**Hollow joint actuator for legged inspection robots**

**Who needs it, and why**
- A power utility tenders for 100 four-legged substation robots a year, with 12 joints each: **1,200 actuators a year**.
- It wants a hollow geared robot joint: motor, reduction, position sensing and drive electronics in one case.
- Bids are scored on price and measured ratings. Joints must exchange bolt for bolt with the robot's legs.

**Targets**
- Torque: 30 Nm short-term (10 kg on a 0.3 m link), 15 Nm continuous, 90 Nm peak.
- Speed: 942°/s. Supply: 48 V, 638 W rated.
- Standing load on the output: 2.81 kN in any direction together with 98 Nm of bending.
- Lost motion: 20 arcmin at most.
- Mass: 868 g at most.
- Output angle known at power-up, without homing.
- Works cost: €400 at most.

**Fixed by the robot**
- Case 105 mm across, 53 mm long overall, 47.5 mm between mounting faces.
- Front and rear: 8 × M4 on 97 mm, round an 85 mm boss 2 mm high.
- Output: 60 mm boss, 6 × M4 on 50 mm. Six driving lugs of the next link enter it 3.5 mm deep, between 30 and 54 mm across, with 8 mm ribs between them.
- Reduction exactly 18:1, as the leg controller assumes.
- Two opposed XT30 (2+2) sockets for power and CAN at 1 Mbit/s, inside the rear mounting face, so that joints chain.
- A 4.5 mm bundle of sensor wires passes along the axis.

**Use**
- Dry, under the robot's covers, 0 to 40 °C.
- The robot lies down before power is cut, so no holding torque is needed then.
- Motor and gears can be reached for service without breaking a bonded joint.

**Maker**
- A precision engineering firm with moulding, sheet metal, milling, electronics assembly, gear cutting, casting, turning, grinding, heat treatment, presswork and coil winding, in house or at regular suppliers.

---

### What 90 Nm asks inside 105 × 53

Axial positions run from the rear face (0) to the output face (53).

- **Rotor:** 90/18 = 5.0 Nm peak; top speed is 157 × 18 = 2,826 rpm.
- **Case:** the gear reaction is 90 − 5 = 85 Nm.
- **Output bearing:** 2.81 kN acting 35 mm off the axis makes the 98 Nm of bending.
- **Supply:** 30 Nm at 157 rpm is 493 W, so 638 W allows 77% efficiency.

### Getting exactly 18:1 in one stage

| Choice | Option | Outcome |
|---|---|---|
| Reduction | Strain wave | Normally starts near 30:1; loses |
| | Simple planetary | The planets need 8 times the sun's diameter, but three stand only 7.8 sun diameters apart. They collide |
| | Two planetary stages | A second carrier takes about 3 mm of length, a quarter of the motor's stack |
| | **Stepped planets, one stage** | 1 + 63 × 102/(18 × 21) = 18 exactly |
| Motor | Inner rotor | With 10.5 mm of stator outside it in a 91 mm bore, the gap is at 70 mm: (70/81)² = 75% of the torque |
| | **Outer rotor** | Gap at 81 mm; heat must leave through the stator's hub |
| Output bearing | Two 5 mm ball bearings side by side | Centres 5 mm apart: 98/0.005 = 19.6 kN on each |
| | **One crossed roller bearing** | Takes both kinds of load in one row, but the 5 mm size is too weak |

All tooth counts divide by three, so the three planets are alike and evenly spaced.

### Motor

The stack is 81 mm across and 11.9 mm long, with 36 slots, 42 magnets and a 0.4 mm air gap. Peak torque asks for a shear of 5.0/(0.0405 × π × 0.081 × 0.0119) = 41 kPa.

The 36 coils of 13 turns have 936 conductors, each carrying 30 A when a phase carries 60 A. In an assumed 0.9 T field they give ½ × 936 × 0.9 × 0.0119 × 30 × 0.0405 × 0.93 = 5.7 Nm. Saturation will take some of that, so the margin over 5.0 Nm needs a bench test.

The field alternates at 21 × 2,826/60 = 989 Hz, which favours thin sheet. The cost aim decides for 0.35 mm: 34 sheets a motor, where 0.2 mm would need 59. The price is more iron loss.

The stator is bonded on the rear cover's hub, its way out for heat. Six grooves, 1.6 mm wide, add cooling surface to the housing and leave at least 2.5 mm of wall in the motor bore.

### Gears and their pins

At peak, each pinion pushes the ring with 85/0.0306/3 = 926 N, and each wheel meets the sun with 5/0.0054/3 = 309 N. The pin carries both, 1,235 N.

Held only in the flange, a 5 mm pin would see 1,235 × 5.9/12.3 = 590 MPa. A carrier plate on three posts supports the other end and relieves it.

The sun has no bearing. The play in the rotor shaft's spline lets it swing about 0.1 mm at the wheels, so it centres itself between the three.

The cost aim also leaves the flanks unground. The ring is broached from steel bought at 32 HRC, so no quench distorts it afterwards. Life at 90 Nm is therefore finite, and how many such peaks the teeth bear has to be worked out.

### Carrying the leg

The 70 × 81 × 5 bearing sits in the front ring. A steel ring nut clamps its inner ring, and a selected shim sets the clamping of its outer ring.

If the link is bolted to the rear, eight M3 screws must hold the front ring against pull and bending: 2,810/8 + 4 × 98/(8 × 0.098) = 850 N on the worst. Their grade and preload have yet to be set for that. If it is bolted to the front, two 3 mm dowels can carry all 90 Nm at 90/(2 × 0.0483) = 930 N each, or 132 MPa in shear and 930/(3 × 2.4) = 129 MPa on the housing's aluminium, which yields at about 240.

The rotor runs in two 15 × 21 × 4 bearings in the rear cover, preloaded to 20 N by a wave washer.

### Wires through the middle, both angles on one board

A tube with a 5 mm bore turns with the output and reaches back through the sun and rotor. Its ring magnet gives the output angle at the rear, so one board reads both output and rotor. None of the actuator's own cables crosses a moving joint.

Three phase leads and two thermistor leads end on five pins soldered into the board. Power and CAN enter at either socket. A thermal pad takes the transistors' heat to the lid, and a frosted window shows the status lamp.

### Pieces at 1,200 a year

Dies for the case would be shared by few parts, and the bearing seats would still need turning. The case is machined. The 40,800 laminations a year do justify a die.

| Pieces | Material | Process and what it asks |
|---|---|---|
| Housing, rear cover, centre cap | aluminium 6061-T6 | Turned, milled or drilled, anodised; the housing's rear bore only narrows toward the front |
| Lid; centre tube | aluminium 6061-T6 | Milled from plate; drawn tube turned at its ends; both anodised |
| Grease shield | aluminium 6061-T6 | Turned |
| Front ring, output flange | aluminium 7075-T6 | Seats turned in one chucking, then milled; anodised |
| Carrier plate, rotor hub, magnet holder | aluminium 7075-T6 | Turned; hub windows milled |
| Ring gear, rotor shaft | 42CrMo4 | Turned; teeth and spline broached through |
| Bearing retainer | 42CrMo4 | Turned, notched, blackened |
| Sun, planet wheels, pinions | 16MnCr5 | Turned, hobbed, case-hardened; wheel bores broached, pinion tips ground |
| Rotor yoke | steel C45 | Turned, broached, nickel-plated |
| Laminations | M270-35A | Stamped |
| Bearing shim; light window | stainless 304; acrylic | Laser-cut |
| Terminal block | phenolic laminate | Milled |
| Driver board | FR4 | Etched, reflowed |

Bearings, needle cages, pins, magnets, sockets and screws are bought.

### Three units that go together and come apart

1. Build the stator, rotor, rear cover and board into one motor unit. A mandrel guides the rotor while the magnets pull.
2. Pin and screw the ring gear into the housing. Fit the shim, then the output with its bearing and front ring.
3. From the rear, fit the planets, phased on a dummy sun, then carrier plate, grease and shield.
4. Fit the motor with six screws. Push tube, spacer and sun in from the front with six more, then close the lid.

Service reverses step 4. Its screws have threadlocker, but no bonded joint is broken.

### Check against the brief

- **Case and mounting sizes:** met, 105 × 53, with 47.5 between faces, 8 × M4 on 97 mm, 6 × M4 on 50 mm and lug pockets 3.5 mm deep.
- **18:1:** met exactly.
- **Mass:** missed. The estimate is 610 case + 160 output + 128 rotor + 71 planets = 969 g, about 100 g over. The case is already pocketed, so the rest would have to come out of motor and gears. Question to the buyer: may a robot weigh 12 × 0.1 = 1.2 kg more, plus what a stronger bearing adds?
- **15, 30 and 90 Nm; 942°/s; 638 W:** to be tested, including heat at 40 °C. For these tests the joint's share is set over CAN to 13.3 A lasting and 24 A at peak. That peak is 1,152 W, but 90 Nm at 942°/s would be 1,480 W at the output alone, so they can't come together. The buyer has to say at what speed the leg needs 90 Nm.
- **Standing load:** missed. The bearing is rated at 2.81 kN, but the bending adds 2 × 98/0.0755 = 2.6 kN on its rollers. Together that is 5.4 kN, nearly twice the rating. A crossed roller bearing of larger section must replace it, rated for 5.4 kN times its maker's static safety factor, and its static capacity for both at once has to be proved. The next common width is 8 mm. Out of the motor's stack, the extra 3 mm would leave 5.7 × 8.9/11.9 = 4.3 Nm of the 5.0 needed, so the gears and their mounting must give them up and be checked again for 90 Nm. The combination is for standing, not running.
- **Lost motion:** to be tested. Tooth and spline play give about 13 arcmin, and needle play 0.02/24.3 rad adds 3.
- **Angle at power-up:** met by the output's own magnet and sensor.
- **Wire passage:** met, 5 mm for the 4.5 mm bundle.
- **Sockets:** met, 0.4 mm inside the rear mounting face. CAN at 1 Mbit/s is to be tested on a full chain. One joint draws 13.3 A of the 15 A rating, so a chain can't run every joint at rated power at once. Two would overheat the first socket with 26.6 A, so each driver must work out its supply current from phase currents and duty, and hold it to a share; this control is still to be written. For a chain of three joints, one leg, the share starts at 5 A lasting and 10 A at peak, which add up to the socket's 15 A and 30 A. That is 240 W lasting and 480 W at peak, so a joint that is to give its full 638 W needs a larger share: the leg controller must shift it over CAN, within the same sums. The robot must give each chain a slow 15 A fuse, which lets short peaks pass.
- **Dry use, limp when unpowered:** met as accepted. There is no lip seal and no brake.
- **Service:** met. To reach the planets, the carrier plate comes out first, then the pressed-in shield is pulled. The ring gear is bonded in and stays with the housing; the sun stays on its bonded tube. The rotor leaves the motor unit only after the board's five pins are unsoldered and the threadlocked magnet holder is unscrewed.
- **€400:** not costed; all pieces and bought parts must be priced before release. The 0.35 mm sheet, unground flanks, pre-hardened ring and single board serve it.

The front ring's spigot is a weak spot: its wall is 0.9 mm beside the weight pockets and 0.6 mm outside the M3 holes. Its stress under the standing load must be worked out before release, and the pockets made smaller and the M3 screws moved inward if it is too high.

### Bearing, fuse and current sharing still to be settled

The model that follows still has the weak bearing; the chain's fuse has to come from the robot, and the drivers lack their current sharing. Until all three are settled, the actuator can't be released. The model also still has the extra mass, which waits for the buyer's answer.

design.py (build123d, millimetres) builds the pieces and their assembly, and ends with product, the parts list, where each made piece names the folder of its shop programs. Its other words: bodies: what moves as one, the first standing still; joins: how the copies of a body hold; joints: a tree, each at 0 in the pose drawn; flexible: thin and springy; couples: gears, screws, belts and cables; cables: drawn only; order: each copy with the way it comes from, and how far; show: about six seconds of the product at work; stands: false if it is held, hung or bolted down; mounted: what a wall, door or bench holds; planet: wheels on a carrier; part_of: the larger machine; in_place: wound, tied or threaded where it sits; yearly: how many are made in a year; spec: the ratings, loads, sizes and flows of such a product; drives: what moves each axis; tools: tool points with their payload. Part 1 of 2:

FILE: design.py
"""Hollow planetary joint actuator, 105 x 53, 18:1, 48 V.

Coaxial pieces have z along the axis, 0 at the rear face. On the case the two sockets lie on x and the lid's tab on +y.
A turned contour is a list of corners (diameter, z), with a chamfer or a Round as third entry.
"""

import math

from build123d import *


class Round(float):
    """A corner of a turned contour that has this radius."""


UP, DOWN, STANDING = (0, 0, 1), (0, 0, -1), (Align.CENTER, Align.CENTER, Align.MIN)

# ---------------------------------------------------------------- shop sizes
LEAD = 0.3  # lead-in chamfer of bores, spigots and holes
EDGE = 0.3  # chamfer of the outer edges
SEAM = 0.15  # chamfer at a seam
SLIP = 0.03  # clearance of a spigot, off the shaft
PRESS = 0.03  # interference of a press fit, on the shaft
SHIELD_PRESS, YOKE_PRESS = 0.06, 0.09  # the same on the two largest diameters: H7/r6 and H7/t6
PIN_PRESS, PIN_SLIP = 0.025, 0.03  # a bought pin's hole is reamed this much under where it is fast, and over where it slides
SEAT = 0.015  # a bearing's outer ring is this much tight in its seat
NIP = 0.04  # the front ring clamps the main bearing by this much
GLUE = 0.06  # room for adhesive, on the diameter
POINT = 140  # drill point
PITCH = {2: 0.4, 2.5: 0.45, 3: 0.5, 4: 0.7}
CLEARANCE = {2: 2.3, 2.5: 2.8, 3: 3.3, 4: 4.2}
SUNK_HEAD = 2.24  # head of ISO 10642, in thread diameters

# ---------------------------------------------------------------- case
CASE_D, LENGTH, BORE = 105, 53, 5
REAR_FACE, REAR_SEAM, FRONT_SEAM, FRONT_FACE = 2, 10.2, 45, 49.5
PILOT_D, PILOT_TOP, PILOT_BORE = 85, 51.5, 78.5
MOUNT_CIRCLE, MOUNT_THREAD, MOUNT_ANGLES = 97, 4, [22.5 + 45 * k for k in range(8)]
FRONT_MOUNT_DEPTH, REAR_MOUNT_DEPTH, REAR_MOUNT_PLAIN = 5.5, 14, 7.2
RIM_CIRCLE, RIM_THREAD, RIM_THREAD_DEPTH = 98, 3, 6.8
FRONT_SCREW_ANGLES = [45 * k for k in range(8)]
REAR_SCREW_ANGLES = [a for a in FRONT_SCREW_ANGLES if a % 180]
FRONT_SCREW_LENGTH, REAR_SCREW_LENGTH = 8, 10
NOTCH_WIDTH, NOTCH_DEPTH, NOTCH_ROUND = 6.2, 3.2, 0.6
GROOVE_START, GROOVE_WIDTH, GROOVE_PITCH, GROOVE_DEPTHS = 19.1, 1.6, 2.4, [4.5, 4.5, 4.5, 4.5, 4.5, 3.5]

REGISTER_D, SEAM_GAP = 102.6, 0.05  # both seams are rebated, and bear inside the lip
REAR_JOINT, FRONT_JOINT = REAR_FACE + REAR_MOUNT_PLAIN, FRONT_FACE - FRONT_MOUNT_DEPTH
MOTOR_BORE, SHIELD_SEAT, GEAR_BORE, WALL_ROUND = 91, 90.6, 88.8, 0.6  # the housing's bore narrows toward the front
SPIGOT_END, LIP_GAP = 13, 0.2  # the cover is centred by its turned spigot, H7/g6 in the motor bore, and its lip runs clear
SHIELD_RIM, SHIELD_REAR, SHIELD_FRONT, SHIELD_GAP = 26.2, 28, 28.8, 0.35  # the wall between gears and motor
WEB_REAR, WEB_FRONT, WEB_RELIEF, BEARING_RELIEF = 35.9, 39.8, 78, 86  # the wall that carries the ring gear
DOWEL, FRONT_DOWEL_CIRCLE, FRONT_DOWEL_ANGLES = (3, 6), 96.6, [11.25, 191.25]  # carry the torque from housing to front ring
GAP_ANGLES = [a + side * 11.25 for a in REAR_SCREW_ANGLES for side in (-1, 1)]  # midway between the rear holes
# Weight pockets as (middle radius, width, degrees of arc, floor)
REAR_SCALLOP, REAR_SCALLOP_ANGLES = (46.5, 8.4, 4, 17.9), GAP_ANGLES + [0, 180]
FRONT_POCKET, FRONT_POCKET_ANGLES = (48.2, 5.2, 31, 36), [a for a in MOUNT_ANGLES if a - 11.25 not in FRONT_DOWEL_ANGLES]
SHORT_POCKET, SHORT_POCKET_ANGLES = (48.2, 5.2, 19, 36), [28.5, 208.5]  # beside the dowels
COVER_POCKET, COVER_POCKET_ANGLES = (39, 10.2, 120, 3), [90, 270]
COVER_WELL, COVER_WELL_ANGLES = (36.4, 10, 34, 1.3), [50, 130, 230, 310]
RIM_POCKET = (48.3, 5.2, 5.5, 3.2)
RING_POCKET, RING_POCKET_ANGLES = (47.8, 5.2, 6, 48.2), [a + side * 11.25 for a in FRONT_SCREW_ANGLES for side in (-1, 1) if a + side * 11.25 not in FRONT_DOWEL_ANGLES]

# ---------------------------------------------------------------- rear cover and lid
RECESS_FLOOR, RECESS_WIDTH, RECESS_LOBE_X, RECESS_LOBE_WIDTH = 8.3, 20.6, 43.4, 32.6
RECESS_LOBE_ROUND, RECESS_RIM_ROUND, RECESS_STEP_ROUND, RECESS_END_ROUND = 3.4, 2, 0.5, 1.3
CLAMP_HOLES = (95, 25.4)  # for the user's cable clamps, tapped in the housing
LID_D, LID_T, LID_GAP, LID_HOLE = 55.4, 1.5, 0.1, 6.5
WING_SPAN, WING_WIDTH, WING_ROUND, WING_T = 66.2, 26.4, 3, 3
TAB_WIDTH, TAB_TOP, LID_ROUND = 15.2, 32.2, 2.4
LID_SCREWS, SMALL_THREAD, SMALL_SCREW_LENGTH = (60, 20), 2, 5
LID_SCREW_LENGTH, LID_THREAD_DEPTH, FEET_APART = 4, 3.8, 14.2
COUNTERBORE_D, COUNTERBORE_DEPTH, SMALL_THREAD_DEPTH = 4.1, 2.1, 5
WINDOW_Y, WINDOW_LENGTH, WINDOW_WIDTH = -24, 11.4, 3.2
WINDOW_T, WINDOW_LEDGE, WINDOW_GAP = 1, 0.35, 0.05
CHANNEL_WIDTH = 15.2
LID_BOSS_D, LID_BOSS_TOP, LID_BOSS_ROUND = 12.6, 5.25, 4.2  # bearing boss and heat bar
LID_RELIEF_D, LID_RELIEF_FLOOR = 8.8, 1.2
CHAMBER_D, CHAMBER_FLOOR, CHAMBER_ROUND = 54, 22.2, 4.2
HUB_SHOULDER_D, HUB_END = 62, 23.5  # the stator's hub
BEARING_BOSS_D, BEARING_RECESS_D = 25, 23.6
LUG_D, BOARD_SEAT, BOARD_SEAT_ROUND = 4.8, 8.6, 2.4  # carry the board, so low that a plug clears a link on the rear face
ANCHOR_RELIEF_D, ANCHOR_RELIEF_DEPTH = 2.4, 1.2  # under the sockets' anchors
LEAD_SLOT_WIDTH, LEAD_SLOT_FROM, LEAD_SLOT_TOP, LEAD_SLOT_ROUND = 13.6, 20.6, 31.4, 2.5

# ---------------------------------------------------------------- bearings: bore, outside, width
MAIN_BEARING, MAIN_BEARING_Z, MAIN_ROLLER = (70, 81, 5), 43.5, 2.4  # crossed rollers, size 7005
MAIN_BEARING_TOP = MAIN_BEARING_Z + MAIN_BEARING[2]
SHIM = (WEB_RELIEF, BEARING_RELIEF - 0.2, 0.3)  # cut from 0.3, 0.38 and 0.46 sheet, and picked to the bearing's measured width
SHIM_SEAT = MAIN_BEARING_Z - SHIM[2]
ROTOR_BEARING, ROTOR_BEARING_FLANGE = (15, 21, 4), (23, 0.8)  # two F6702, flanges outward
ROTOR_BEARINGS_REAR, ROTOR_BEARINGS_FRONT, JOURNAL_SLIP = 14.7, 23.7, 0.01  # the journal is g5, so that the wave washer can preload the pair
BEARING_BOSS_END, BEARING_RECESS_FLOOR = ROTOR_BEARINGS_REAR + ROTOR_BEARING_FLANGE[1], ROTOR_BEARINGS_FRONT - ROTOR_BEARING_FLANGE[1]
TUBE_BEARING, TUBE_BEARING_Z = (6, 10, 3), 1.55  # MR106
WAVE_WASHER, WAVE_HEIGHT = (15.1, 17.1, 0.3), 0.45  # 0.85 high when free; flat once the rotor has moved 0.15
WAVE_SEAT = ROTOR_BEARINGS_REAR - WAVE_HEIGHT
NEEDLE_CAGE, NEEDLES = (5, 8, 10), 9
RACE_PLAY, PLANET_PIN_PLAY = 0.015, 0.005  # the needles run in an F6 bore on an h5 pin
THRUST_WASHER = (5, 10, 0.5)  # DIN 988

# ---------------------------------------------------------------- gears
MODULE, PRESSURE_ANGLE, THINNING = 0.6, 20, 0.04
SUN_TEETH, WHEEL_TEETH, PINION_TEETH, RING_TEETH, PLANETS = 18, 63, 21, 102, 3
SUN_SHIFT = 0.25  # thickens the hollow sun's rim; the wheel is shifted back as much
PINION_SHIFT = 0.3  # thickens the pinion's roots and its rim over the needles; the ring is shifted out as much
RATIO = 1 + WHEEL_TEETH * RING_TEETH / (SUN_TEETH * PINION_TEETH)
PLANET_RADIUS = MODULE * (SUN_TEETH + WHEEL_TEETH) / 2
PLANET_ANGLES = [360 * k / PLANETS for k in range(PLANETS)]
SUN_TIP, WHEEL_TIP = MODULE * (SUN_TEETH + 2 + 2 * SUN_SHIFT), MODULE * (WHEEL_TEETH + 2 - 2 * SUN_SHIFT)
PLANET_Z, WHEEL_WIDTH, PINION_LENGTH = 29.3, 4, 12
PINION_LIP_D, PINION_LIP = 6, 1.9  # keeps the needles under the ring gear's load
WHEEL_HOLES, WHEEL_HOLE_D, WHEEL_HOLE_CIRCLE, WHEEL_DISH, WHEEL_WEB = 8, 7.4, 24.8, (17, 32.6), 2
WHEEL_SPLINE, SHAFT_SPLINE = (12, 13.2), (10.1, 11.7)  # least and largest diameter; each takes its gear's shortened teeth
SPLINE_LENGTH, SPLINE_TIP, WHEEL_SEAT, WHEEL_PRESS = 2.2, 13, 14, 0.02  # the spline drives the pinion; beyond it the pinion's ground tips centre the wheel
# The sun has no bearing: it swings 0.1 in the rotor shaft's spline and finds the middle of the three wheels, which evens out their loads.
SUN_BORE, SUN_START, SUN_SPLINE_TIP, SUN_STEP, SUN_END = 6.8, 14, 11.5, 20, 33.7
SUN_SPACER = (6.4, 9.5, 12.7)  # keeps the sun in its spline, with 0.3 of end float
RING_BORE, RING_D, RING_NOSE_D, RING_REAR, RING_FRONT = 60.4, 67, 65.8, 33.8, 41.4
RING_ROOT_ROUND = 0.2
EAR_WIDTH, EAR_CIRCLE, EAR_ROUND = 7.2, 74.4, 3.4
EAR_DOWEL_ANGLES, EAR_SCREW_ANGLES, EAR_THREAD, EAR_SCREW_LENGTH = FRONT_SCREW_ANGLES[::2], FRONT_SCREW_ANGLES[1::2], 2.5, 6

# ---------------------------------------------------------------- output
BOSS_D, BOSS_ROUND, SHOULDER_D, SHOULDER_TOP = 60, 2, 73, 50
OUTPUT_CIRCLE, OUTPUT_THREAD, OUTPUT_THREAD_DEPTH = 50, 4, 7
SPOKES, SPOKE_WIDTH, POCKET_INNER, POCKET_OUTER, POCKET_DEPTH, POCKET_ROUND = 6, 8, 30, 54, 3.5, 2.1
POCKET_ANGLES = [360 * k / SPOKES for k in range(SPOKES)]
SPOKE_ANGLES = [a + 180 / SPOKES for a in POCKET_ANGLES]
CAP_D, CAP_GAP, CAP_SCREW_CIRCLE = 26.2, 0.06, 20
CAP_SEAT, CAP_BOSS_D, CAP_BOSS_END = 49.5, 9, 46.7
TUBE_D, TUBE_END_D, TUBE_START, TUBE_SHOULDER, TUBE_END = 6.35, 6, 0.1, 8.2, 51.5
FLANGE_REAR, FLANGE_BORE = 41.9, 13.5  # the sun passes through it
FLANGE_GROOVE = (25.2, 38.4, 48.2)  # weight groove: inside, outside, floor
RETAINER_THREAD, RETAINER_PITCH, RETAINER_D, RETAINER_FACE_D = MAIN_BEARING[0], 0.75, 76.4, 74.4  # a ring nut on the flange's collar
RETAINER_NOTCH_D, RETAINER_NOTCH_CIRCLE, RETAINER_NOTCH_DEPTH = 4.8, 78.4, 1.6  # six, for a peg socket
COLLAR_BORE, COLLAR_REAR, COLLAR_RELIEF = 66.4, 40.2, (69, 43.1, 44.4)  # relief of the thread: diameter, from, to
CARRIER_D, CARRIER_REAR, POST_END = 58.2, 26.1, 28.7
CARRIER_DISH_D, CARRIER_WEB = 37, 1.2  # its web closes the gears' room round the rotor's boss
POST_INNER, POST_GAP, POST_ROUND = 42, 0.6, 1
POST_ANGLES = [a + 180 / PLANETS for a in PLANET_ANGLES]
POST_CIRCLE, POST_SPREAD, POST_THREAD, POST_SCREW_LENGTH, POST_THREAD_DEPTH = 51.2, 7, 2.5, 8, 6.5
POST_SCREW_ANGLES, POST_DOWEL_ANGLES = [a - POST_SPREAD for a in POST_ANGLES], [a + POST_SPREAD for a in POST_ANGLES]
POST_DOWEL, POST_DOWEL_Z, PLANET_PIN, PLANET_PIN_Z = (2.5, 6), 26.2, (5, 19.8), 26.9
PIN_STOP_D, PIN_STOP_DEPTH = 4.6, 2.1  # a shoulder in the plate's holes keeps the planet pins from walking out into the rotor
REAM_STOCK, REAM_ROOM = 0.2, 0.8  # a blind reamed hole is drilled this much smaller and deeper

# ---------------------------------------------------------------- motor
STATOR_D, STATOR_BORE, STACK_Z, LAMINATIONS = 81, 60, 11.9, 34
LAMINATION_T = 0.35
STACK = LAMINATIONS * LAMINATION_T  # the stack is gauged, and a sheet left out where it would be higher
SLOTS, SLOT_ROOT_D, TOOTH_WIDTH, TOOTH_TIP, SLOT_MOUTH, SLOT_ROUND = 36, 63.6, 2.3, 1, 1.8, 0.3
KEY_D, KEY_Y, KEY_PLAY = 5, -31.5, 0.06
COAT, COAT_BORE = 0.15, 62.4  # epoxy in the slots and on both ends of the stack; bore, rim and the hub's shoulder are masked
COIL_FROM, COIL_TO, COIL_END, COIL_GAP = 32.2, 38.9, 2.1, 0.3
LINK_FROM, LINK_TO, LINK_REAR = 32.1, 33.6, 9.7
MAGNETS, MAGNET, AIR_GAP = 42, (1.6, 5, 13), 0.4  # thick, wide, long; centred on the stack, so they pull the rotor neither way
MAGNET_BACK = STATOR_D / 2 + AIR_GAP + MAGNET[0]
YOKE_D, YOKE_BORE, YOKE_SEAT, YOKE_START, YOKE_END, MAGNET_PLAY = 87.8, 84.4, 85.4, 11.2, 26.7, 0.1
RIM_BORE, RIM_END = 82.4, 24.3  # the hub's rim, on which the magnets stop
DISC_REAR, DISC_FRONT, DISH_REAR, DISH_FRONT, DISH_D, DISH_BORE = 26.4, 27.5, RIM_END, 25.6, 62.2, 59.6
HUB_BORE, HUB_BOSS_D, HUB_BOSS_END = 16.8, 21.5, 27.8
SHAFT_FLANGE_D, SHAFT_END, SHAFT_BORE = 19.5, 28.6, 12.8
NOSE_THREAD, NOSE_PITCH, NOSE_RELIEF = 14, 0.5, (13.3, 12.1, 13)  # relief of the thread: diameter, from, to
ROTOR_WINDOW = (26, 54, 5, 3.4)  # inside, outside, spoke, corner
THERMISTOR_D, THERMISTOR_LENGTH = 1.4, 2.6

# ---------------------------------------------------------------- encoders and driver
# The rotor's pole wheel has 32 and 31 pairs of 1.28 mm poles, whose field dies out within 2 mm; its reader works on differences, and ignores the output's ring.
POLE_WHEEL, READER_RADIUS, READER_HEIGHT, READER_GAP = (16, 30, 2), 11.24, 0.9, 0.4
POLE_WHEEL_Z = BOARD_SEAT + READER_HEIGHT + READER_GAP
HOLDER_D, HOLDER_FLANGE, HOLDER_NOTCH_D, HOLDER_RIM_D = 34, 0.8, 3.2, 17.2  # the pole wheel's holder is the nut of the rotor's bearings
# The output's ring turns in the board's hole, with its sensor in its middle plane; it is small enough to pull out through the rotor shaft.
OUTPUT_RING, OUTPUT_SENSOR_RADIUS = (6, 9, 2.5), 7.25
BOARD_T, BOARD_GAP, BOARD_HOLE, BOARD_ROUND = 1.2, 0.4, 9.6, 1
BOARD_TOP = BOARD_SEAT - BOARD_T
BOARD_SCREWS, BOARD_SCREW_HOLE = (41.8, 22.8), 2.2
# On the board, x and y are as seen from the lid.
SOCKET_FACE, SOCKET_BODY, SOCKET_DEPTH, SOCKET_WALL = 31.6, (9, 13.6, 5), 6.5, 0.5  # Amass XT30PW (2+2)-M
SOCKET_LEG_X, POWER_PINS, POWER_PIN_D = SOCKET_FACE - 13.1, [1, -4], 1.6  # legs and anchors as on the XT30PW
CAN_PINS, CAN_PIN_D = [(4.9, 1.5, SOCKET_LEG_X + 1), (4.9, 3.5, SOCKET_LEG_X - 1.2)], 0.7
ANCHORS, ANCHOR_D = (2 * (SOCKET_LEG_X + 10), 11), 0.7  # spacing of both sockets' soldered anchors
PIN_HOLE_PLAY, LEG_PROUD = 0.3, 0.8
# The winding ends on five pins in a block that is keyed and bonded into the stator's bore; the board is soldered onto them.
PHASE_PINS, PHASE_PIN_D = [(x, 24.2) for x in (-4.5, 0, 4.5)], 2
SENSE_PINS, SENSE_PIN_D = [(x, 27.6) for x in (-2.25, 2.25)], 0.8
TERMINAL_LENGTH, TERMINAL_GLUE = 10, 0.05
TERMINAL_Z = BOARD_TOP - LEG_PROUD
BLOCK_WIDTH, BLOCK_FROM, BLOCK_TO, BLOCK_ROUND, BLOCK_HEAD, BLOCK_END = 13, 21.4, 30.8, 2.2, 11.3, 17.9  # its head stops on the stack
LEAD_Z, CROSSING_Z, PHASE_LEAD_D, SENSE_LEAD_D = 10.5, 9.3, 1.6, 0.4
MOSFET, MOSFET_PITCH, MOSFET_Y, MOSFETS = (5, 6, 1), 5.9, 13, 6
MOSFET_PLACES = [((k - (MOSFETS - 1) / 2) * MOSFET_PITCH, MOSFET_Y) for k in range(MOSFETS)]
PAD = (35, 6, 1.5)  # squeezed to 1.15
THERMISTOR_PLACE = Pos(SENSE_PINS[1][0], LINK_FROM, LEAD_Z) * Rot(-90, 0, 0)

# ---------------------------------------------------------------- pose
CASE_ROLL, OUTPUT_ROLL = 104, 90

# ---------------------------------------------------------------- turned contours, from the rear to the front
HOUSING_OUTSIDE = [(REGISTER_D - LIP_GAP, REAR_JOINT, LEAD), (REGISTER_D - LIP_GAP, REAR_SEAM + SEAM_GAP), (CASE_D, REAR_SEAM + SEAM_GAP, SEAM), (CASE_D, FRONT_SEAM, SEAM)]
HOUSING_REAR_BORE = [(MOTOR_BORE + 2 * LEAD, REAR_JOINT), (MOTOR_BORE, REAR_SEAM + SEAM),  # the lead-in clears the spigot's milled root
                     (MOTOR_BORE, SHIELD_RIM - 2 * LEAD), (SHIELD_SEAT, SHIELD_RIM), (SHIELD_SEAT, SHIELD_FRONT), (GEAR_BORE, SHIELD_FRONT),
                     (GEAR_BORE, WEB_REAR, Round(WALL_ROUND)), (RING_D, WEB_REAR, LEAD)]
HOUSING_FRONT_BORE = [(RING_D, WEB_FRONT), (WEB_RELIEF, WEB_FRONT, Round(WALL_ROUND)), (WEB_RELIEF, SHIM_SEAT), (BEARING_RELIEF, SHIM_SEAT),
                      (BEARING_RELIEF, FRONT_JOINT), (REGISTER_D, FRONT_JOINT), (REGISTER_D, FRONT_SEAM, LEAD)]
SHIELD_OUTSIDE = [(SHIELD_SEAT + SHIELD_PRESS, SHIELD_RIM), (SHIELD_SEAT + SHIELD_PRESS, SHIELD_FRONT, LEAD)]
SHIELD_INSIDE = [(GEAR_BORE, SHIELD_RIM, SEAM), (GEAR_BORE, SHIELD_REAR), (CARRIER_D + 2 * SHIELD_GAP, SHIELD_REAR), (CARRIER_D + 2 * SHIELD_GAP, SHIELD_FRONT)]

RING_REAR_OUTSIDE = [(REGISTER_D - SLIP, FRONT_JOINT, LEAD), (REGISTER_D - SLIP, FRONT_SEAM + SEAM_GAP), (CASE_D, FRONT_SEAM + SEAM_GAP, SEAM)]
RING_FRONT_OUTSIDE = [(CASE_D, FRONT_FACE, EDGE), (PILOT_D, FRONT_FACE), (PILOT_D, PILOT_TOP, EDGE)]
RING_INSIDE = [(MAIN_BEARING[1] - SEAT, FRONT_JOINT, LEAD), (MAIN_BEARING[1] - SEAT, MAIN_BEARING_TOP - NIP), (PILOT_BORE, MAIN_BEARING_TOP - NIP), (PILOT_BORE, PILOT_TOP, EDGE)]

COVER_REAR_OUTSIDE = [(PILOT_D, 0, EDGE), (PILOT_D, REAR_FACE), (CASE_D, REAR_FACE, EDGE)]
COVER_LIP = [(CASE_D, REAR_SEAM, SEAM), (REGISTER_D, REAR_SEAM), (REGISTER_D, REAR_JOINT)]
COVER_SPIGOT = [(MOTOR_BORE - SLIP, REAR_JOINT), (MOTOR_BORE - SLIP, SPIGOT_END, LEAD), (GEAR_BORE, SPIGOT_END), (GEAR_BORE, REAR_JOINT)]
COVER_HUB = [(HUB_SHOULDER_D, REAR_JOINT), (HUB_SHOULDER_D, STACK_Z), (STATOR_BORE - GLUE, STACK_Z), (STATOR_BORE - GLUE, HUB_END, LEAD)]
COVER_BORE = [(BEARING_BOSS_D, 0), (BEARING_BOSS_D, BEARING_BOSS_END), (ROTOR_BEARING[1] - SEAT, BEARING_BOSS_END, LEAD),
              (ROTOR_BEARING[1] - SEAT, BEARING_RECESS_FLOOR, LEAD), (BEARING_RECESS_D, BEARING_RECESS_FLOOR), (BEARING_RECESS_D, HUB_END)]

FLANGE_REAR_OUTSIDE = [(RETAINER_THREAD, COLLAR_REAR, 0.5), (MAIN_BEARING[0], MAIN_BEARING_TOP), (SHOULDER_D, MAIN_BEARING_TOP)]
FLANGE_FRONT_OUTSIDE = [(SHOULDER_D, SHOULDER_TOP, SEAM), (BOSS_D, SHOULDER_TOP, Round(BOSS_ROUND)), (BOSS_D, LENGTH, EDGE)]
FLANGE_REAR_BORE = [(COLLAR_BORE, COLLAR_REAR), (COLLAR_BORE, FLANGE_REAR), (FLANGE_BORE, FLANGE_REAR, LEAD)]
FLANGE_FRONT_BORE = [(FLANGE_BORE, CAP_SEAT, LEAD), (CAP_D, CAP_SEAT), (CAP_D, LENGTH, SEAM)]

CAP_OUTSIDE = [(CAP_BOSS_D, CAP_BOSS_END, LEAD), (CAP_BOSS_D, CAP_SEAT), (CAP_D - CAP_GAP, CAP_SEAT, LEAD), (CAP_D - CAP_GAP, LENGTH, SEAM)]
CAP_INSIDE = [(TUBE_END_D, CAP_BOSS_END, SEAM), (TUBE_END_D, TUBE_END), (BORE, TUBE_END), (BORE, LENGTH, EDGE)]
TUBE_REAR = [(TUBE_END_D, TUBE_START, SEAM), (TUBE_END_D, TUBE_SHOULDER), (TUBE_D, TUBE_SHOULDER)]
TUBE_FRONT = [(TUBE_D, CAP_BOSS_END), (TUBE_END_D - SLIP, CAP_BOSS_END), (TUBE_END_D - SLIP, TUBE_END, SEAM)]
TUBE_INSIDE = [(BORE, TUBE_START), (BORE, TUBE_END)]

RETAINER_OUTSIDE = [(RETAINER_D, COLLAR_REAR), (RETAINER_D, MAIN_BEARING_Z - LEAD, SEAM), (RETAINER_FACE_D, MAIN_BEARING_Z - LEAD), (RETAINER_FACE_D, MAIN_BEARING_Z)]
RETAINER_INSIDE = [(RETAINER_THREAD, COLLAR_REAR), (RETAINER_THREAD, MAIN_BEARING_Z)]
CARRIER_BORE = HUB_BOSS_D + 2 * SHIELD_GAP
CARRIER_OUTSIDE = [(CARRIER_D, CARRIER_REAR), (CARRIER_D, POST_END, SEAM)]
CARRIER_INSIDE = [(CARRIER_BORE, CARRIER_REAR), (CARRIER_BORE, CARRIER_REAR + CARRIER_WEB), (CARRIER_DISH_D, CARRIER_REAR + CARRIER_WEB), (CARRIER_DISH_D, POST_END, SEAM)]

EAR_D = EAR_CIRCLE + EAR_WIDTH
GEAR_OUTSIDE = [(RING_D - SLIP, WEB_REAR), (RING_D - SLIP, WEB_FRONT, LEAD), (RING_NOSE_D, WEB_FRONT), (RING_NOSE_D, RING_FRONT, LEAD)]
GEAR_INSIDE = [(RING_BORE, RING_REAR, LEAD), (RING_BORE, RING_FRONT, LEAD)]
WHEEL_OUTSIDE = [(WHEEL_TIP, 0, LEAD), (WHEEL_TIP, WHEEL_WIDTH, LEAD)]
WHEEL_INSIDE = [(WHEEL_SPLINE[0], 0, LEAD), (WHEEL_SPLINE[0], SPLINE_LENGTH), (WHEEL_SEAT, SPLINE_LENGTH), (WHEEL_SEAT, WHEEL_WIDTH, LEAD)]
RACE_D = NEEDLE_CAGE[1] + RACE_PLAY
PINION_OUTSIDE = [(SPLINE_TIP, 0, LEAD), (SPLINE_TIP, SPLINE_LENGTH), (WHEEL_SEAT + WHEEL_PRESS, SPLINE_LENGTH), (WHEEL_SEAT + WHEEL_PRESS, PINION_LENGTH, LEAD)]
PINION_INSIDE = [(PINION_LIP_D, 0, LEAD), (PINION_LIP_D, PINION_LIP), (RACE_D, PINION_LIP), (RACE_D, PINION_LENGTH, LEAD)]
SUN_OUTSIDE = [(SUN_SPLINE_TIP, SUN_START, LEAD), (SUN_SPLINE_TIP, SUN_STEP), (SUN_TIP, SUN_STEP), (SUN_TIP, SUN_END, LEAD)]
SUN_INSIDE = [(SUN_BORE, SUN_START, LEAD), (SUN_BORE, SUN_END, LEAD)]

JOURNAL_D, JOURNAL_START = ROTOR_BEARING[0] - JOURNAL_SLIP, NOSE_RELIEF[2]
SHAFT_OUTSIDE = [(NOSE_THREAD, POLE_WHEEL_Z, LEAD), (NOSE_THREAD, JOURNAL_START), (JOURNAL_D, JOURNAL_START, SEAM), (JOURNAL_D, ROTOR_BEARINGS_FRONT),
                 (HUB_BORE + PRESS, ROTOR_BEARINGS_FRONT), (HUB_BORE + PRESS, HUB_BOSS_END), (SHAFT_FLANGE_D, HUB_BOSS_END), (SHAFT_FLANGE_D, SHAFT_END, SEAM)]
SHAFT_INSIDE = [(SHAFT_SPLINE[0], POLE_WHEEL_Z, LEAD), (SHAFT_SPLINE[0], SUN_STEP, LEAD), (SHAFT_BORE, SUN_STEP), (SHAFT_BORE, SHAFT_END, LEAD)]
HUB_TROUGH = [(DISH_D, DISH_REAR), (DISH_D, DISC_REAR), (RIM_BORE, DISC_REAR), (RIM_BORE, RIM_END)]
HUB_RIM = [(YOKE_SEAT + YOKE_PRESS, RIM_END, LEAD), (YOKE_SEAT + YOKE_PRESS, YOKE_END), (YOKE_D, YOKE_END), (YOKE_D, DISC_FRONT, LEAD)]
HUB_INSIDE = [(HUB_BORE, DISH_REAR, SEAM), (HUB_BORE, HUB_BOSS_END, LEAD)]
HUB_DISH = [(HUB_BOSS_D, HUB_BOSS_END), (HUB_BOSS_D, DISH_FRONT), (DISH_BORE, DISH_FRONT), (DISH_BORE, DISC_FRONT)]
YOKE_OUTSIDE = [(YOKE_D, YOKE_START, LEAD), (YOKE_D, YOKE_END, SEAM)]
YOKE_INSIDE = [(YOKE_BORE, YOKE_START), (YOKE_BORE, RIM_END - SEAM), (YOKE_SEAT, RIM_END - SEAM), (YOKE_SEAT, YOKE_END, LEAD)]

HOLDER_FACE = POLE_WHEEL_Z + POLE_WHEEL[2]
HOLDER_REAR = [(POLE_WHEEL[0] - GLUE, POLE_WHEEL_Z, SEAM), (POLE_WHEEL[0] - GLUE, HOLDER_FACE), (HOLDER_D, HOLDER_FACE)]
HOLDER_FRONT = [(HOLDER_D, HOLDER_FACE + HOLDER_FLANGE), (HOLDER_RIM_D, HOLDER_FACE + HOLDER_FLANGE), (HOLDER_RIM_D, WAVE_SEAT)]
HOLDER_INSIDE = [(NOSE_THREAD, POLE_WHEEL_Z), (NOSE_THREAD, JOURNAL_START), (JOURNAL_D + SLIP, JOURNAL_START), (JOURNAL_D + SLIP, WAVE_SEAT, SEAM)]


# ================================================================ sketches
def polar(radius, angle):
    return radius * math.cos(math.radians(angle)), radius * math.sin(math.radians(angle))


def on_circle(diameter, angles):
    return [polar(diameter / 2, a) for a in angles]


def corners_of(spacing):
    return [(i * spacing[0] / 2, j * spacing[1] / 2) for i, j in ((1, 1), (-1, 1), (-1, -1), (1, -1))]


def at(points, z):
    """Places on a face that looks to the front."""
    return Locations(*[Pos(x, y, z) for x, y in points])


def under(points, z):
    """Places on a face that looks to the rear."""
    return Locations(*[Pos(x, y, z) * Rot(180, 0, 0) for x, y in points])


def pattern(sketch, angles, z):
    return [Pos(0, 0, z) * Rot(0, 0, a) * face for a in angles for face in sketch.faces()]


def section(outside, inside):
    """Half section of a turned piece."""
    corners = outside + inside[::-1]
    with BuildSketch(Plane.XZ) as half:
        Polygon(*[(d / 2, z) for d, z, *_ in corners], align=None)
        for d, z, size in (c for c in corners if len(c) == 3):
            corner = half.vertices().sort_by_distance((d / 2, z, 0))[0]
            fillet(corner, size) if isinstance(size, Round) else chamfer(corner, size)
    return half.sketch


def band(inside, outside, start, end):
    """Half section of a plain ring."""
    return section([(outside, start), (outside, end)], [(inside, start), (inside, end)])


def drilling(*steps, lead=LEAD, point=False):
    """A hole that goes down from z = 0 in steps of (diameter, depth), with a chamfered mouth."""
    wall, top = [], 0
    for d, depth in steps:
        wall, top = wall + [(d, -top), (d, -depth)], depth
    if lead:
        wall = [(steps[0][0] + 2 * lead, 0), (steps[0][0], -lead)] + wall[1:]
    tip = top + point * steps[-1][0] / 2 / math.tan(math.radians(POINT / 2))
    with BuildPart() as hole:
        revolve(section(wall, [(0, 0), (0, -tip)]), Axis.Z)
    return hole.part


def core_depth(thread, depth):
    return depth + 2 * PITCH[thread]


def tapping(thread, depth, lead=SEAM):
    return drilling((thread, depth), (thread - PITCH[thread], core_depth(thread, depth)), lead=lead, point=True)


def reaming(d, depth):
    return drilling((d, depth), (round(d - REAM_STOCK, 1), depth + REAM_ROOM), point=True)


def countersinking(thread, depth):
    return drilling((CLEARANCE[thread], depth), lead=(SUNK_HEAD * thread - CLEARANCE[thread]) / 2)


def arc_slot(pocket):
    radius, width, arc = pocket[:3]
    with BuildSketch() as slot:
        SlotArc(Edge.make_three_point_arc(*(polar(radius, a) for a in (-arc / 2, 0, arc / 2))), width)
    return slot.sketch


def wedge(inside, outside, spoke, corner):
    """The opening between two of six spokes, centred on +x."""
    with BuildSketch() as opening:
        apex = spoke / 2 / math.sin(math.pi / SPOKES)
        far = polar(outside, 180 / SPOKES)
        Polygon((apex, 0), (apex + far[0], -far[1]), (apex + far[0], far[1]), align=None)
        Circle(outside / 2, mode=Mode.INTERSECT)
        Circle(inside / 2, mode=Mode.SUBTRACT)
        fillet([v for v in opening.vertices() if abs(v.Y) > 0.01], corner)
    return opening.sketch


def rim_cut(shape, radius):
    """A cut into the case's rim on +x, with the corners that it leaves rounded."""
    with BuildSketch() as rim:
        Circle(CASE_D / 2)
        add(shape, mode=Mode.SUBTRACT)
        fillet([v for v in rim.vertices() if abs(math.hypot(v.X, v.Y) - CASE_D / 2) < 0.01 and abs(v.Y) > 0.01], radius)
    with BuildSketch() as cut:
        Circle(CASE_D / 2 + 1)
        Rectangle(CASE_D, 2 * (shape.bounding_box().max.Y + 3 * radius), align=(Align.MIN, Align.CENTER), mode=Mode.INTERSECT)
        add(rim.sketch, mode=Mode.SUBTRACT)
    return cut.sketch


def notch_outline():
    with BuildSketch() as notch:
        SlotCenterPoint((CASE_D / 2, 0), (RIM_CIRCLE / 2, 0), NOTCH_WIDTH)
    return rim_cut(notch.sketch, NOTCH_ROUND)


def recess_outline():
    """Where the user's plug and cable clamp lie."""
    with BuildSketch() as recess:
        with Locations((WING_SPAN / 2, 0)):
            RectangleRounded(CASE_D / 4, RECESS_WIDTH, RECESS_END_ROUND, align=(Align.MIN, Align.CENTER))
        with Locations((RECESS_LOBE_X, 0)):
            RectangleRounded(CASE_D / 4, RECESS_LOBE_WIDTH, RECESS_LOBE_ROUND, align=(Align.MIN, Align.CENTER))
        fillet([v for v in recess.vertices() if abs(v.X - RECESS_LOBE_X) < 0.01 and abs(abs(v.Y) - RECESS_WIDTH / 2) < 0.01], RECESS_STEP_ROUND)
        Rectangle(CASE_D / 2, CHANNEL_WIDTH, align=(Align.MIN, Align.CENTER))
    return rim_cut(recess.sketch, RECESS_RIM_ROUND)


def lid_outline(gap=0.0):
    with BuildSketch() as lid:
        Circle(LID_D / 2 + gap)
        RectangleRounded(WING_SPAN + 2 * gap, WING_WIDTH + 2 * gap, WING_ROUND + gap)
        RectangleRounded(TAB_WIDTH + 2 * gap, TAB_TOP + gap, LID_ROUND + gap, align=(Align.CENTER, Align.MIN))
        fillet([v for v in lid.vertices() if abs(math.hypot(v.X, v.Y) - LID_D / 2 - gap) < 0.01], LID_ROUND - gap)
    return lid.sketch


def wing_seat_outline():
    with BuildSketch() as seat:
        RectangleRounded(WING_SPAN + 2 * LID_GAP, WING_WIDTH + 2 * LID_GAP, WING_ROUND + LID_GAP)
        Rectangle(PILOT_D - 2 * WING_ROUND, RECESS_WIDTH)  # open to both recesses
    return seat.sketch


def wing_pad_outline():
    """The four feet on which the lid is screwed down."""
    with BuildSketch() as pads:
        foot = WING_SPAN - LID_SCREWS[0] + LID_GAP * 4
        with Locations(*corners_of((WING_SPAN - foot, (WING_WIDTH + FEET_APART) / 2))):
            Rectangle(foot, (WING_WIDTH - FEET_APART) / 2)
        RectangleRounded(WING_SPAN, WING_WIDTH, WING_ROUND, mode=Mode.INTERSECT)
    return pads.sketch


def lid_boss_outline():
    with BuildSketch() as boss:
        Circle(LID_BOSS_D / 2)
        with Locations((0, MOSFET_Y)):
            RectangleRounded(PAD[0], PAD[1], 1)
        Rectangle(LID_BOSS_D, MOSFET_Y, align=(Align.CENTER, Align.MIN))
        fillet([v for v in boss.vertices() if abs(abs(v.X) - LID_BOSS_D / 2) < 0.01 and v.Y > 1], LID_BOSS_ROUND)
    return boss.sketch


def window_outline(less=0.0):
    with BuildSketch() as window:
        SlotOverall(WINDOW_LENGTH - 2 * less, WINDOW_WIDTH - 2 * less)
    return window.sketch


def lead_slot_outline():
    """Runs the length of the hub; the stator's terminal block slides down it."""
    with BuildSketch() as slot:
        with Locations((0, LEAD_SLOT_TOP)):
            RectangleRounded(LEAD_SLOT_WIDTH, LEAD_SLOT_TOP - LEAD_SLOT_FROM, LEAD_SLOT_ROUND, align=(Align.CENTER, Align.MAX))
    return slot.sketch


def tongue_outline(less=0.0):
    """Where the board reaches out under the two sockets."""
    with BuildSketch() as tongues:
        RectangleRounded(2 * (SOCKET_FACE - less), CHANNEL_WIDTH - 2 * less, BOARD_SEAT_ROUND - less)
    return tongues.sketch


def chamber_outline():
    """The room under the board, between four screw lugs."""
    with BuildSketch() as room:
        Circle(CHAMBER_D / 2)
        for x, y in corners_of(BOARD_SCREWS):
            SlotCenterPoint((1.2 * x, 1.2 * y), (x, y), LUG_D, mode=Mode.SUBTRACT)
        offset(amount=-CHAMBER_ROUND)
        offset(amount=CHAMBER_ROUND)
    return room.sketch


def trough_outline():
    with BuildSketch() as trough:
        add(chamber_outline())
        Circle(BEARING_BOSS_D / 2, mode=Mode.SUBTRACT)
    return trough.sketch


def board_outline():
    with BuildSketch() as board:
        Circle(CHAMBER_D / 2 - BOARD_GAP)
        add(tongue_outline(BOARD_GAP))
        RectangleRounded(LEAD_SLOT_WIDTH - 2 * BOARD_GAP, LEAD_SLOT_TOP - BOARD_GAP, LEAD_SLOT_ROUND - BOARD_GAP, align=(Align.CENTER, Align.MIN))
        fillet([v for v in board.vertices() if abs(math.hypot(v.X, v.Y) - CHAMBER_D / 2 + BOARD_GAP) < 0.01], BOARD_ROUND)
    return board.sketch


def post_outline():
    """The carrier's post between two planet wheels, centred on +x."""
    with BuildSketch() as posts:
        Circle(CARRIER_D / 2)
        Circle(POST_INNER / 2, mode=Mode.SUBTRACT)
        with PolarLocations(PLANET_RADIUS, PLANETS, 180 / PLANETS):
            Circle(WHEEL_TIP / 2 + POST_GAP, mode=Mode.SUBTRACT)
        fillet([v for v in posts.vertices() if abs(v.Y) > 0.01], POST_ROUND)
    return Sketch() + posts.faces().sort_by(Axis.X)[-1]


def ear_outline():
    """The ring gear's flange: eight ears."""
    with BuildSketch() as ears:
        Circle(RING_D / 2 + LEAD)
        with PolarLocations(EAR_CIRCLE / 4, len(FRONT_SCREW_ANGLES)):
            SlotCenterToCenter(EAR_CIRCLE / 2, EAR_WIDTH - 2 * SEAM)
        fillet([v for v in ears.vertices() if abs(math.hypot(v.X, v.Y) - RING_D / 2 - LEAD) < 0.01], EAR_ROUND)
    return ears.sketch


def gear_outline(teeth, shift=0.0, thinning=THINNING, addendum=1.1, tip_round=0.0):
    """Involute teeth with round roots, one of them on +x; the blank's diameter trims the tips."""
    alpha, pitch = math.radians(PRESSURE_ANGLE), MODULE * teeth / 2
    base, root, tip = pitch * math.cos(alpha), pitch + MODULE * (shift - 1.25), pitch + MODULE * (shift + addendum)
    foot = max(base, root + 0.25 * MODULE)
    thickness = MODULE * (math.pi / 2 + 2 * shift * math.tan(alpha)) - thinning
    involute = lambda angle: math.tan(angle) - angle
    half = lambda r: math.degrees(thickness / 2 / pitch + involute(alpha) - involute(math.acos(base / r)))
    flank = [(r, half(r)) for r in (foot, 0.6 * foot + 0.4 * tip, tip)]
    step = 360 / teeth
    rising, falling = [polar(r, -a) for r, a in flank], [polar(r, a) for r, a in flank[::-1]]
    with BuildLine() as tooth:
        ThreePointArc(*rising)
        ThreePointArc(rising[-1], (tip, 0), falling[0])
        ThreePointArc(*falling)
        ThreePointArc(falling[-1], polar(root, step / 2), polar(foot, step - flank[0][1]))
        if tip_round:
            fillet(tooth.vertices().group_by(SortBy.DISTANCE)[-1], tip_round)
    with BuildSketch() as gear:
        add(Face(Wire([edge.rotate(Axis.Z, k * step) for k in range(teeth) for edge in tooth.edges()])))
    return gear.sketch


def spline_outline(teeth, shift, diameters, play):
    """The broached bore that takes a gear's shortened teeth."""
    with BuildSketch() as spline:
        add(gear_outline(teeth, shift, THINNING - play))
        Circle(diameters[1] / 2, mode=Mode.INTERSECT)
        Circle(diameters[0] / 2)
    return spline.sketch


def wheel_spline_outline():
    return spline_outline(PINION_TEETH, PINION_SHIFT, WHEEL_SPLINE, THINNING / 2)


def shaft_spline_outline():
    return spline_outline(SUN_TEETH, SUN_SHIFT, SHAFT_SPLINE, THINNING)


def ring_teeth_outline():
    """The broach's section, whose rounded tips cut the ring's roots."""
    return gear_outline(RING_TEETH, PINION_SHIFT, -THINNING, addendum=1.25, tip_round=RING_ROOT_ROUND)


def magnet_seat_outline():
    with BuildSketch() as seats:
        Circle(YOKE_BORE / 2)
        with PolarLocations(MAGNET_BACK, MAGNETS):
            Rectangle(MAGNET[0], MAGNET[1] + MAGNET_PLAY, align=(Align.MAX, Align.CENTER))
    return seats.sketch


def slot_corners():
    """One stator slot, centred on +x, as (x, y, radius)."""
    half = math.pi / SLOTS
    beside_tooth = lambda along: (along * math.cos(half) + TOOTH_WIDTH / 2 * math.sin(half), along * math.sin(half) - TOOTH_WIDTH / 2 * math.cos(half))
    neck = STATOR_D / 2 - TOOTH_TIP
    side = [(*beside_tooth(SLOT_ROOT_D / 2), SLOT_ROUND), (*beside_tooth(neck - SLOT_ROUND), SLOT_ROUND), (neck + SLOT_ROUND, SLOT_MOUTH / 2, 0), (STATOR_D / 2 + SLOT_ROUND, SLOT_MOUTH / 2, 0)]
    return [(x, -y, r) for x, y, r in side] + side[::-1]


def slot_outline():
    with BuildSketch() as slot:
        Polygon(*[c[:2] for c in slot_corners()], align=None)
        fillet([slot.vertices().sort_by_distance((x, y, 0))[0] for x, y, r in slot_corners() if r], SLOT_ROUND)
    return slot.sketch


def stator_bore_outline():
    """One key clocks the stack on the hub, the other the terminal block in the stack."""
    with BuildSketch() as bore:
        Circle(STATOR_BORE / 2)
        with Locations((0, KEY_Y), (0, -KEY_Y)):
            Circle((KEY_D - KEY_PLAY) / 2, mode=Mode.SUBTRACT)
    return bore.sketch


def slotted_outline(bore, slot):
    with BuildSketch() as sheet:
        Circle(STATOR_D / 2)
        add(bore, mode=Mode.SUBTRACT)
        with PolarLocations(0, SLOTS, 180 / SLOTS):
            add(slot, mode=Mode.SUBTRACT)
    return sheet.sketch


def terminal_head_outline():
    with BuildSketch() as head:
        with Locations((0, BLOCK_FROM)):
            RectangleRounded(BLOCK_WIDTH, BLOCK_TO - BLOCK_FROM, BLOCK_ROUND, align=(Align.CENTER, Align.MIN))
    return head.sketch


def terminal_block_outline():
    with BuildSketch() as block:
        add(terminal_head_outline())
        Circle((STATOR_BORE - GLUE) / 2, mode=Mode.INTERSECT)
        with Locations((0, -KEY_Y)):
            Circle(KEY_D / 2, mode=Mode.SUBTRACT)
    return block.sketch


def socket_legs():
    """Where a socket on +x of the board puts its four legs through: (x, y, diameter, height of the contact)."""
    return [(SOCKET_LEG_X, y, POWER_PIN_D, SOCKET_BODY[2] / 2) for y in POWER_PINS] + [(x, y, CAN_PIN_D, z) for y, z, x in CAN_PINS]


def socket_anchors():
    return [(x, y) for x, y in corners_of(ANCHORS) if x > 0]


def socket_holes(side):
    """The board's holes for one socket, legs first: (x, y, diameter)."""
    pins = [leg[:3] for leg in socket_legs()] + [(*p, ANCHOR_D) for p in socket_anchors()]
    return [(side * x, side * y, d + PIN_HOLE_PLAY) for x, y, d in pins]


def terminal_holes(play):
    return [(*p, d + play) for places, d in ((PHASE_PINS, PHASE_PIN_D), (SENSE_PINS, SENSE_PIN_D)) for p in places]

# ================================================================ case
def make_housing():
    with BuildPart() as housing:
        revolve(section(HOUSING_OUTSIDE, HOUSING_REAR_BORE + HOUSING_FRONT_BORE), Axis.Z)
        for k, depth in enumerate(GROOVE_DEPTHS):  # cooling grooves
            start = GROOVE_START + k * GROOVE_PITCH
            revolve(band(CASE_D - 2 * depth, CASE_D, start, start + GROOVE_WIDTH), Axis.Z, mode=Mode.SUBTRACT)
        extrude(pattern(arc_slot(REAR_SCALLOP), REAR_SCALLOP_ANGLES, REAR_JOINT), REAR_SCALLOP[3] - REAR_JOINT, UP, mode=Mode.SUBTRACT)
        for pocket, angles in ((FRONT_POCKET, FRONT_POCKET_ANGLES), (SHORT_POCKET, SHORT_POCKET_ANGLES)):
            extrude(pattern(arc_slot(pocket), angles, pocket[3]), FRONT_JOINT - pocket[3], UP, mode=Mode.SUBTRACT)
        with at(on_circle(FRONT_DOWEL_CIRCLE, FRONT_DOWEL_ANGLES), FRONT_JOINT):
            add(reaming(DOWEL[0] - PIN_PRESS, DOWEL[1] / 2), mode=Mode.SUBTRACT)
        with under(on_circle(MOUNT_CIRCLE, MOUNT_ANGLES), REAR_JOINT):
            add(tapping(MOUNT_THREAD, REAR_MOUNT_DEPTH - REAR_MOUNT_PLAIN), mode=Mode.SUBTRACT)
        with under(on_circle(RIM_CIRCLE, REAR_SCREW_ANGLES) + corners_of(CLAMP_HOLES), REAR_JOINT):
            add(tapping(RIM_THREAD, RIM_THREAD_DEPTH), mode=Mode.SUBTRACT)
        with at(on_circle(RIM_CIRCLE, FRONT_SCREW_ANGLES), FRONT_JOINT):
            add(tapping(RIM_THREAD, RIM_THREAD_DEPTH), mode=Mode.SUBTRACT)
        with under(on_circle(EAR_CIRCLE, EAR_SCREW_ANGLES), WEB_REAR):
            add(drilling((EAR_THREAD, WEB_FRONT - WEB_REAR), lead=SEAM), mode=Mode.SUBTRACT)
        with under(on_circle(EAR_CIRCLE, EAR_DOWEL_ANGLES), WEB_REAR):
            add(drilling((DOWEL[0] - PIN_PRESS, WEB_FRONT - WEB_REAR)), mode=Mode.SUBTRACT)
    return housing.part


def make_grease_shield():
    with BuildPart() as shield:
        revolve(section(SHIELD_OUTSIDE, SHIELD_INSIDE), Axis.Z)
    return shield.part


def make_bearing_shim():
    with BuildPart() as shim:
        revolve(band(SHIM[0], SHIM[1], 0, SHIM[2]), Axis.Z)
    return shim.part


def make_front_ring():
    with BuildPart() as ring:
        revolve(section(RING_REAR_OUTSIDE + RING_FRONT_OUTSIDE, RING_INSIDE), Axis.Z)
        extrude(pattern(notch_outline(), FRONT_SCREW_ANGLES, FRONT_FACE - NOTCH_DEPTH), NOTCH_DEPTH, UP, mode=Mode.SUBTRACT)
        extrude(pattern(arc_slot(RING_POCKET), RING_POCKET_ANGLES, FRONT_JOINT), RING_POCKET[3] - FRONT_JOINT, UP, mode=Mode.SUBTRACT)
        with at(on_circle(RIM_CIRCLE, FRONT_SCREW_ANGLES), FRONT_FACE):
            add(drilling((CLEARANCE[RIM_THREAD], FRONT_MOUNT_DEPTH), lead=0), mode=Mode.SUBTRACT)
        with at(on_circle(MOUNT_CIRCLE, MOUNT_ANGLES), FRONT_FACE):
            add(drilling((MOUNT_THREAD, FRONT_MOUNT_DEPTH), lead=SEAM), mode=Mode.SUBTRACT)
        with under(on_circle(FRONT_DOWEL_CIRCLE, FRONT_DOWEL_ANGLES), FRONT_JOINT):
            add(reaming(DOWEL[0] + PIN_SLIP, DOWEL[1] / 2 + LEAD), mode=Mode.SUBTRACT)
    return ring.part


def make_rear_cover():
    with BuildPart() as cover:
        revolve(section(COVER_REAR_OUTSIDE + COVER_LIP + COVER_SPIGOT + COVER_HUB, COVER_BORE), Axis.Z)
        # driver side
        extrude(lid_outline(LID_GAP), LID_T, UP, mode=Mode.SUBTRACT)
        extrude(wing_seat_outline(), WING_T, UP, mode=Mode.SUBTRACT)
        revolve(band(0, CHAMBER_D, 0, BOARD_SEAT), Axis.Z, mode=Mode.SUBTRACT)
        extrude(pattern(recess_outline(), [0, 180], 0), RECESS_FLOOR, UP, mode=Mode.SUBTRACT)
        extrude(tongue_outline(), BOARD_SEAT, UP, mode=Mode.SUBTRACT)
        extrude(lead_slot_outline(), HUB_END, UP, mode=Mode.SUBTRACT)
        extrude(chamber_outline(), BEARING_BOSS_END, UP, mode=Mode.SUBTRACT)
        extrude(trough_outline(), CHAMBER_FLOOR, UP, mode=Mode.SUBTRACT)
        extrude(pattern(notch_outline(), REAR_SCREW_ANGLES, REAR_FACE), NOTCH_DEPTH, UP, mode=Mode.SUBTRACT)
        with under(on_circle(RIM_CIRCLE, REAR_SCREW_ANGLES), REAR_FACE):
            add(drilling((CLEARANCE[RIM_THREAD], REAR_MOUNT_PLAIN), lead=0), mode=Mode.SUBTRACT)
        with under(on_circle(MOUNT_CIRCLE, MOUNT_ANGLES), REAR_FACE):
            add(drilling((CLEARANCE[MOUNT_THREAD], REAR_MOUNT_PLAIN), lead=SEAM), mode=Mode.SUBTRACT)
        with under(corners_of(CLAMP_HOLES), RECESS_FLOOR):
            add(drilling((CLEARANCE[RIM_THREAD], REAR_JOINT - RECESS_FLOOR), lead=0), mode=Mode.SUBTRACT)
        with under(corners_of(LID_SCREWS), WING_T):
            add(tapping(SMALL_THREAD, LID_THREAD_DEPTH, lead=0), mode=Mode.SUBTRACT)
        with under(corners_of(BOARD_SCREWS), BOARD_SEAT):
            add(tapping(SMALL_THREAD, SMALL_THREAD_DEPTH, lead=0), mode=Mode.SUBTRACT)
        with under(corners_of(ANCHORS), BOARD_SEAT):
            add(drilling((ANCHOR_RELIEF_D, ANCHOR_RELIEF_DEPTH), lead=0, point=True), mode=Mode.SUBTRACT)
        # motor side
        extrude(pattern(arc_slot(COVER_POCKET), COVER_POCKET_ANGLES, COVER_POCKET[3]), REAR_JOINT - COVER_POCKET[3], UP, mode=Mode.SUBTRACT)
        extrude(pattern(arc_slot(COVER_WELL), COVER_WELL_ANGLES, COVER_WELL[3]), REAR_JOINT - COVER_WELL[3], UP, mode=Mode.SUBTRACT)
        extrude(pattern(arc_slot(RIM_POCKET), GAP_ANGLES, RIM_POCKET[3]), REAR_JOINT - RIM_POCKET[3], UP, mode=Mode.SUBTRACT)
        with at([(0, KEY_Y)], HUB_END):  # keyway of the stator
            add(drilling((KEY_D, HUB_END - STACK_Z), lead=0), mode=Mode.SUBTRACT)
    return cover.part


def make_lid():
    with BuildPart() as lid:
        extrude(lid_outline(), LID_T, UP)
        chamfer(lid.faces().sort_by(Axis.Z)[0].edges(), SEAM)
        extrude(pattern(wing_pad_outline(), [0], LID_T), WING_T - LID_T, UP)
        extrude(pattern(lid_boss_outline(), [0], LID_T), LID_BOSS_TOP - LID_T, UP)
        with at([(0, 0)], LID_BOSS_TOP):
            add(drilling((TUBE_BEARING[1], LID_BOSS_TOP - TUBE_BEARING_Z), (LID_RELIEF_D, LID_BOSS_TOP - LID_RELIEF_FLOOR), (LID_HOLE, LID_BOSS_TOP)), mode=Mode.SUBTRACT)
        with under(corners_of(LID_SCREWS), 0):
            add(drilling((COUNTERBORE_D, COUNTERBORE_DEPTH), (CLEARANCE[SMALL_THREAD], WING_T), lead=0), mode=Mode.SUBTRACT)
        extrude(Pos(0, WINDOW_Y) * window_outline(), WINDOW_T, UP, mode=Mode.SUBTRACT)
        extrude(Pos(0, WINDOW_Y) * window_outline(WINDOW_LEDGE), LID_T, UP, mode=Mode.SUBTRACT)
    return lid.part


def make_light_window():
    with BuildPart() as window:
        extrude(window_outline(WINDOW_GAP), WINDOW_T, UP)
    return window.part


# ================================================================ output
def make_output_flange():
    with BuildPart() as flange:
        revolve(section(FLANGE_REAR_OUTSIDE + FLANGE_FRONT_OUTSIDE, FLANGE_REAR_BORE + FLANGE_FRONT_BORE), Axis.Z)
        revolve(band(COLLAR_RELIEF[0], SHOULDER_D, *COLLAR_RELIEF[1:]), Axis.Z, mode=Mode.SUBTRACT)
        extrude(pattern(post_outline(), POST_ANGLES, POST_END), FLANGE_REAR - POST_END, UP)
        revolve(band(FLANGE_GROOVE[0], FLANGE_GROOVE[1], FLANGE_REAR, FLANGE_GROOVE[2]), Axis.Z, mode=Mode.SUBTRACT)
        pocket = wedge(POCKET_INNER, POCKET_OUTER, SPOKE_WIDTH, POCKET_ROUND)  # takes a driving lug of the next link
        extrude(pattern(pocket, POCKET_ANGLES, LENGTH - POCKET_DEPTH), POCKET_DEPTH, UP, mode=Mode.SUBTRACT)
        chamfer([e for e in flange.edges().group_by(Axis.Z)[-1] if POCKET_INNER / 2 - 0.1 < math.hypot(*tuple(e @ 0.5)[:2]) < POCKET_OUTER / 2 + 0.1], SEAM)
        with at(on_circle(OUTPUT_CIRCLE, SPOKE_ANGLES), LENGTH):
            add(tapping(OUTPUT_THREAD, OUTPUT_THREAD_DEPTH), mode=Mode.SUBTRACT)
        with at(on_circle(CAP_SCREW_CIRCLE, POCKET_ANGLES), CAP_SEAT):
            add(tapping(SMALL_THREAD, SMALL_THREAD_DEPTH, lead=0), mode=Mode.SUBTRACT)
        with under(on_circle(2 * PLANET_RADIUS, PLANET_ANGLES), FLANGE_REAR):
            add(reaming(PLANET_PIN[0] - PIN_PRESS, PLANET_PIN_Z + PLANET_PIN[1] - FLANGE_REAR), mode=Mode.SUBTRACT)
        with under(on_circle(POST_CIRCLE, POST_SCREW_ANGLES), POST_END):
            add(tapping(POST_THREAD, POST_THREAD_DEPTH), mode=Mode.SUBTRACT)
        with under(on_circle(POST_CIRCLE, POST_DOWEL_ANGLES), POST_END):
            add(reaming(POST_DOWEL[0] - PIN_PRESS, POST_DOWEL_Z + POST_DOWEL[1] - POST_END), mode=Mode.SUBTRACT)
    return flange.part
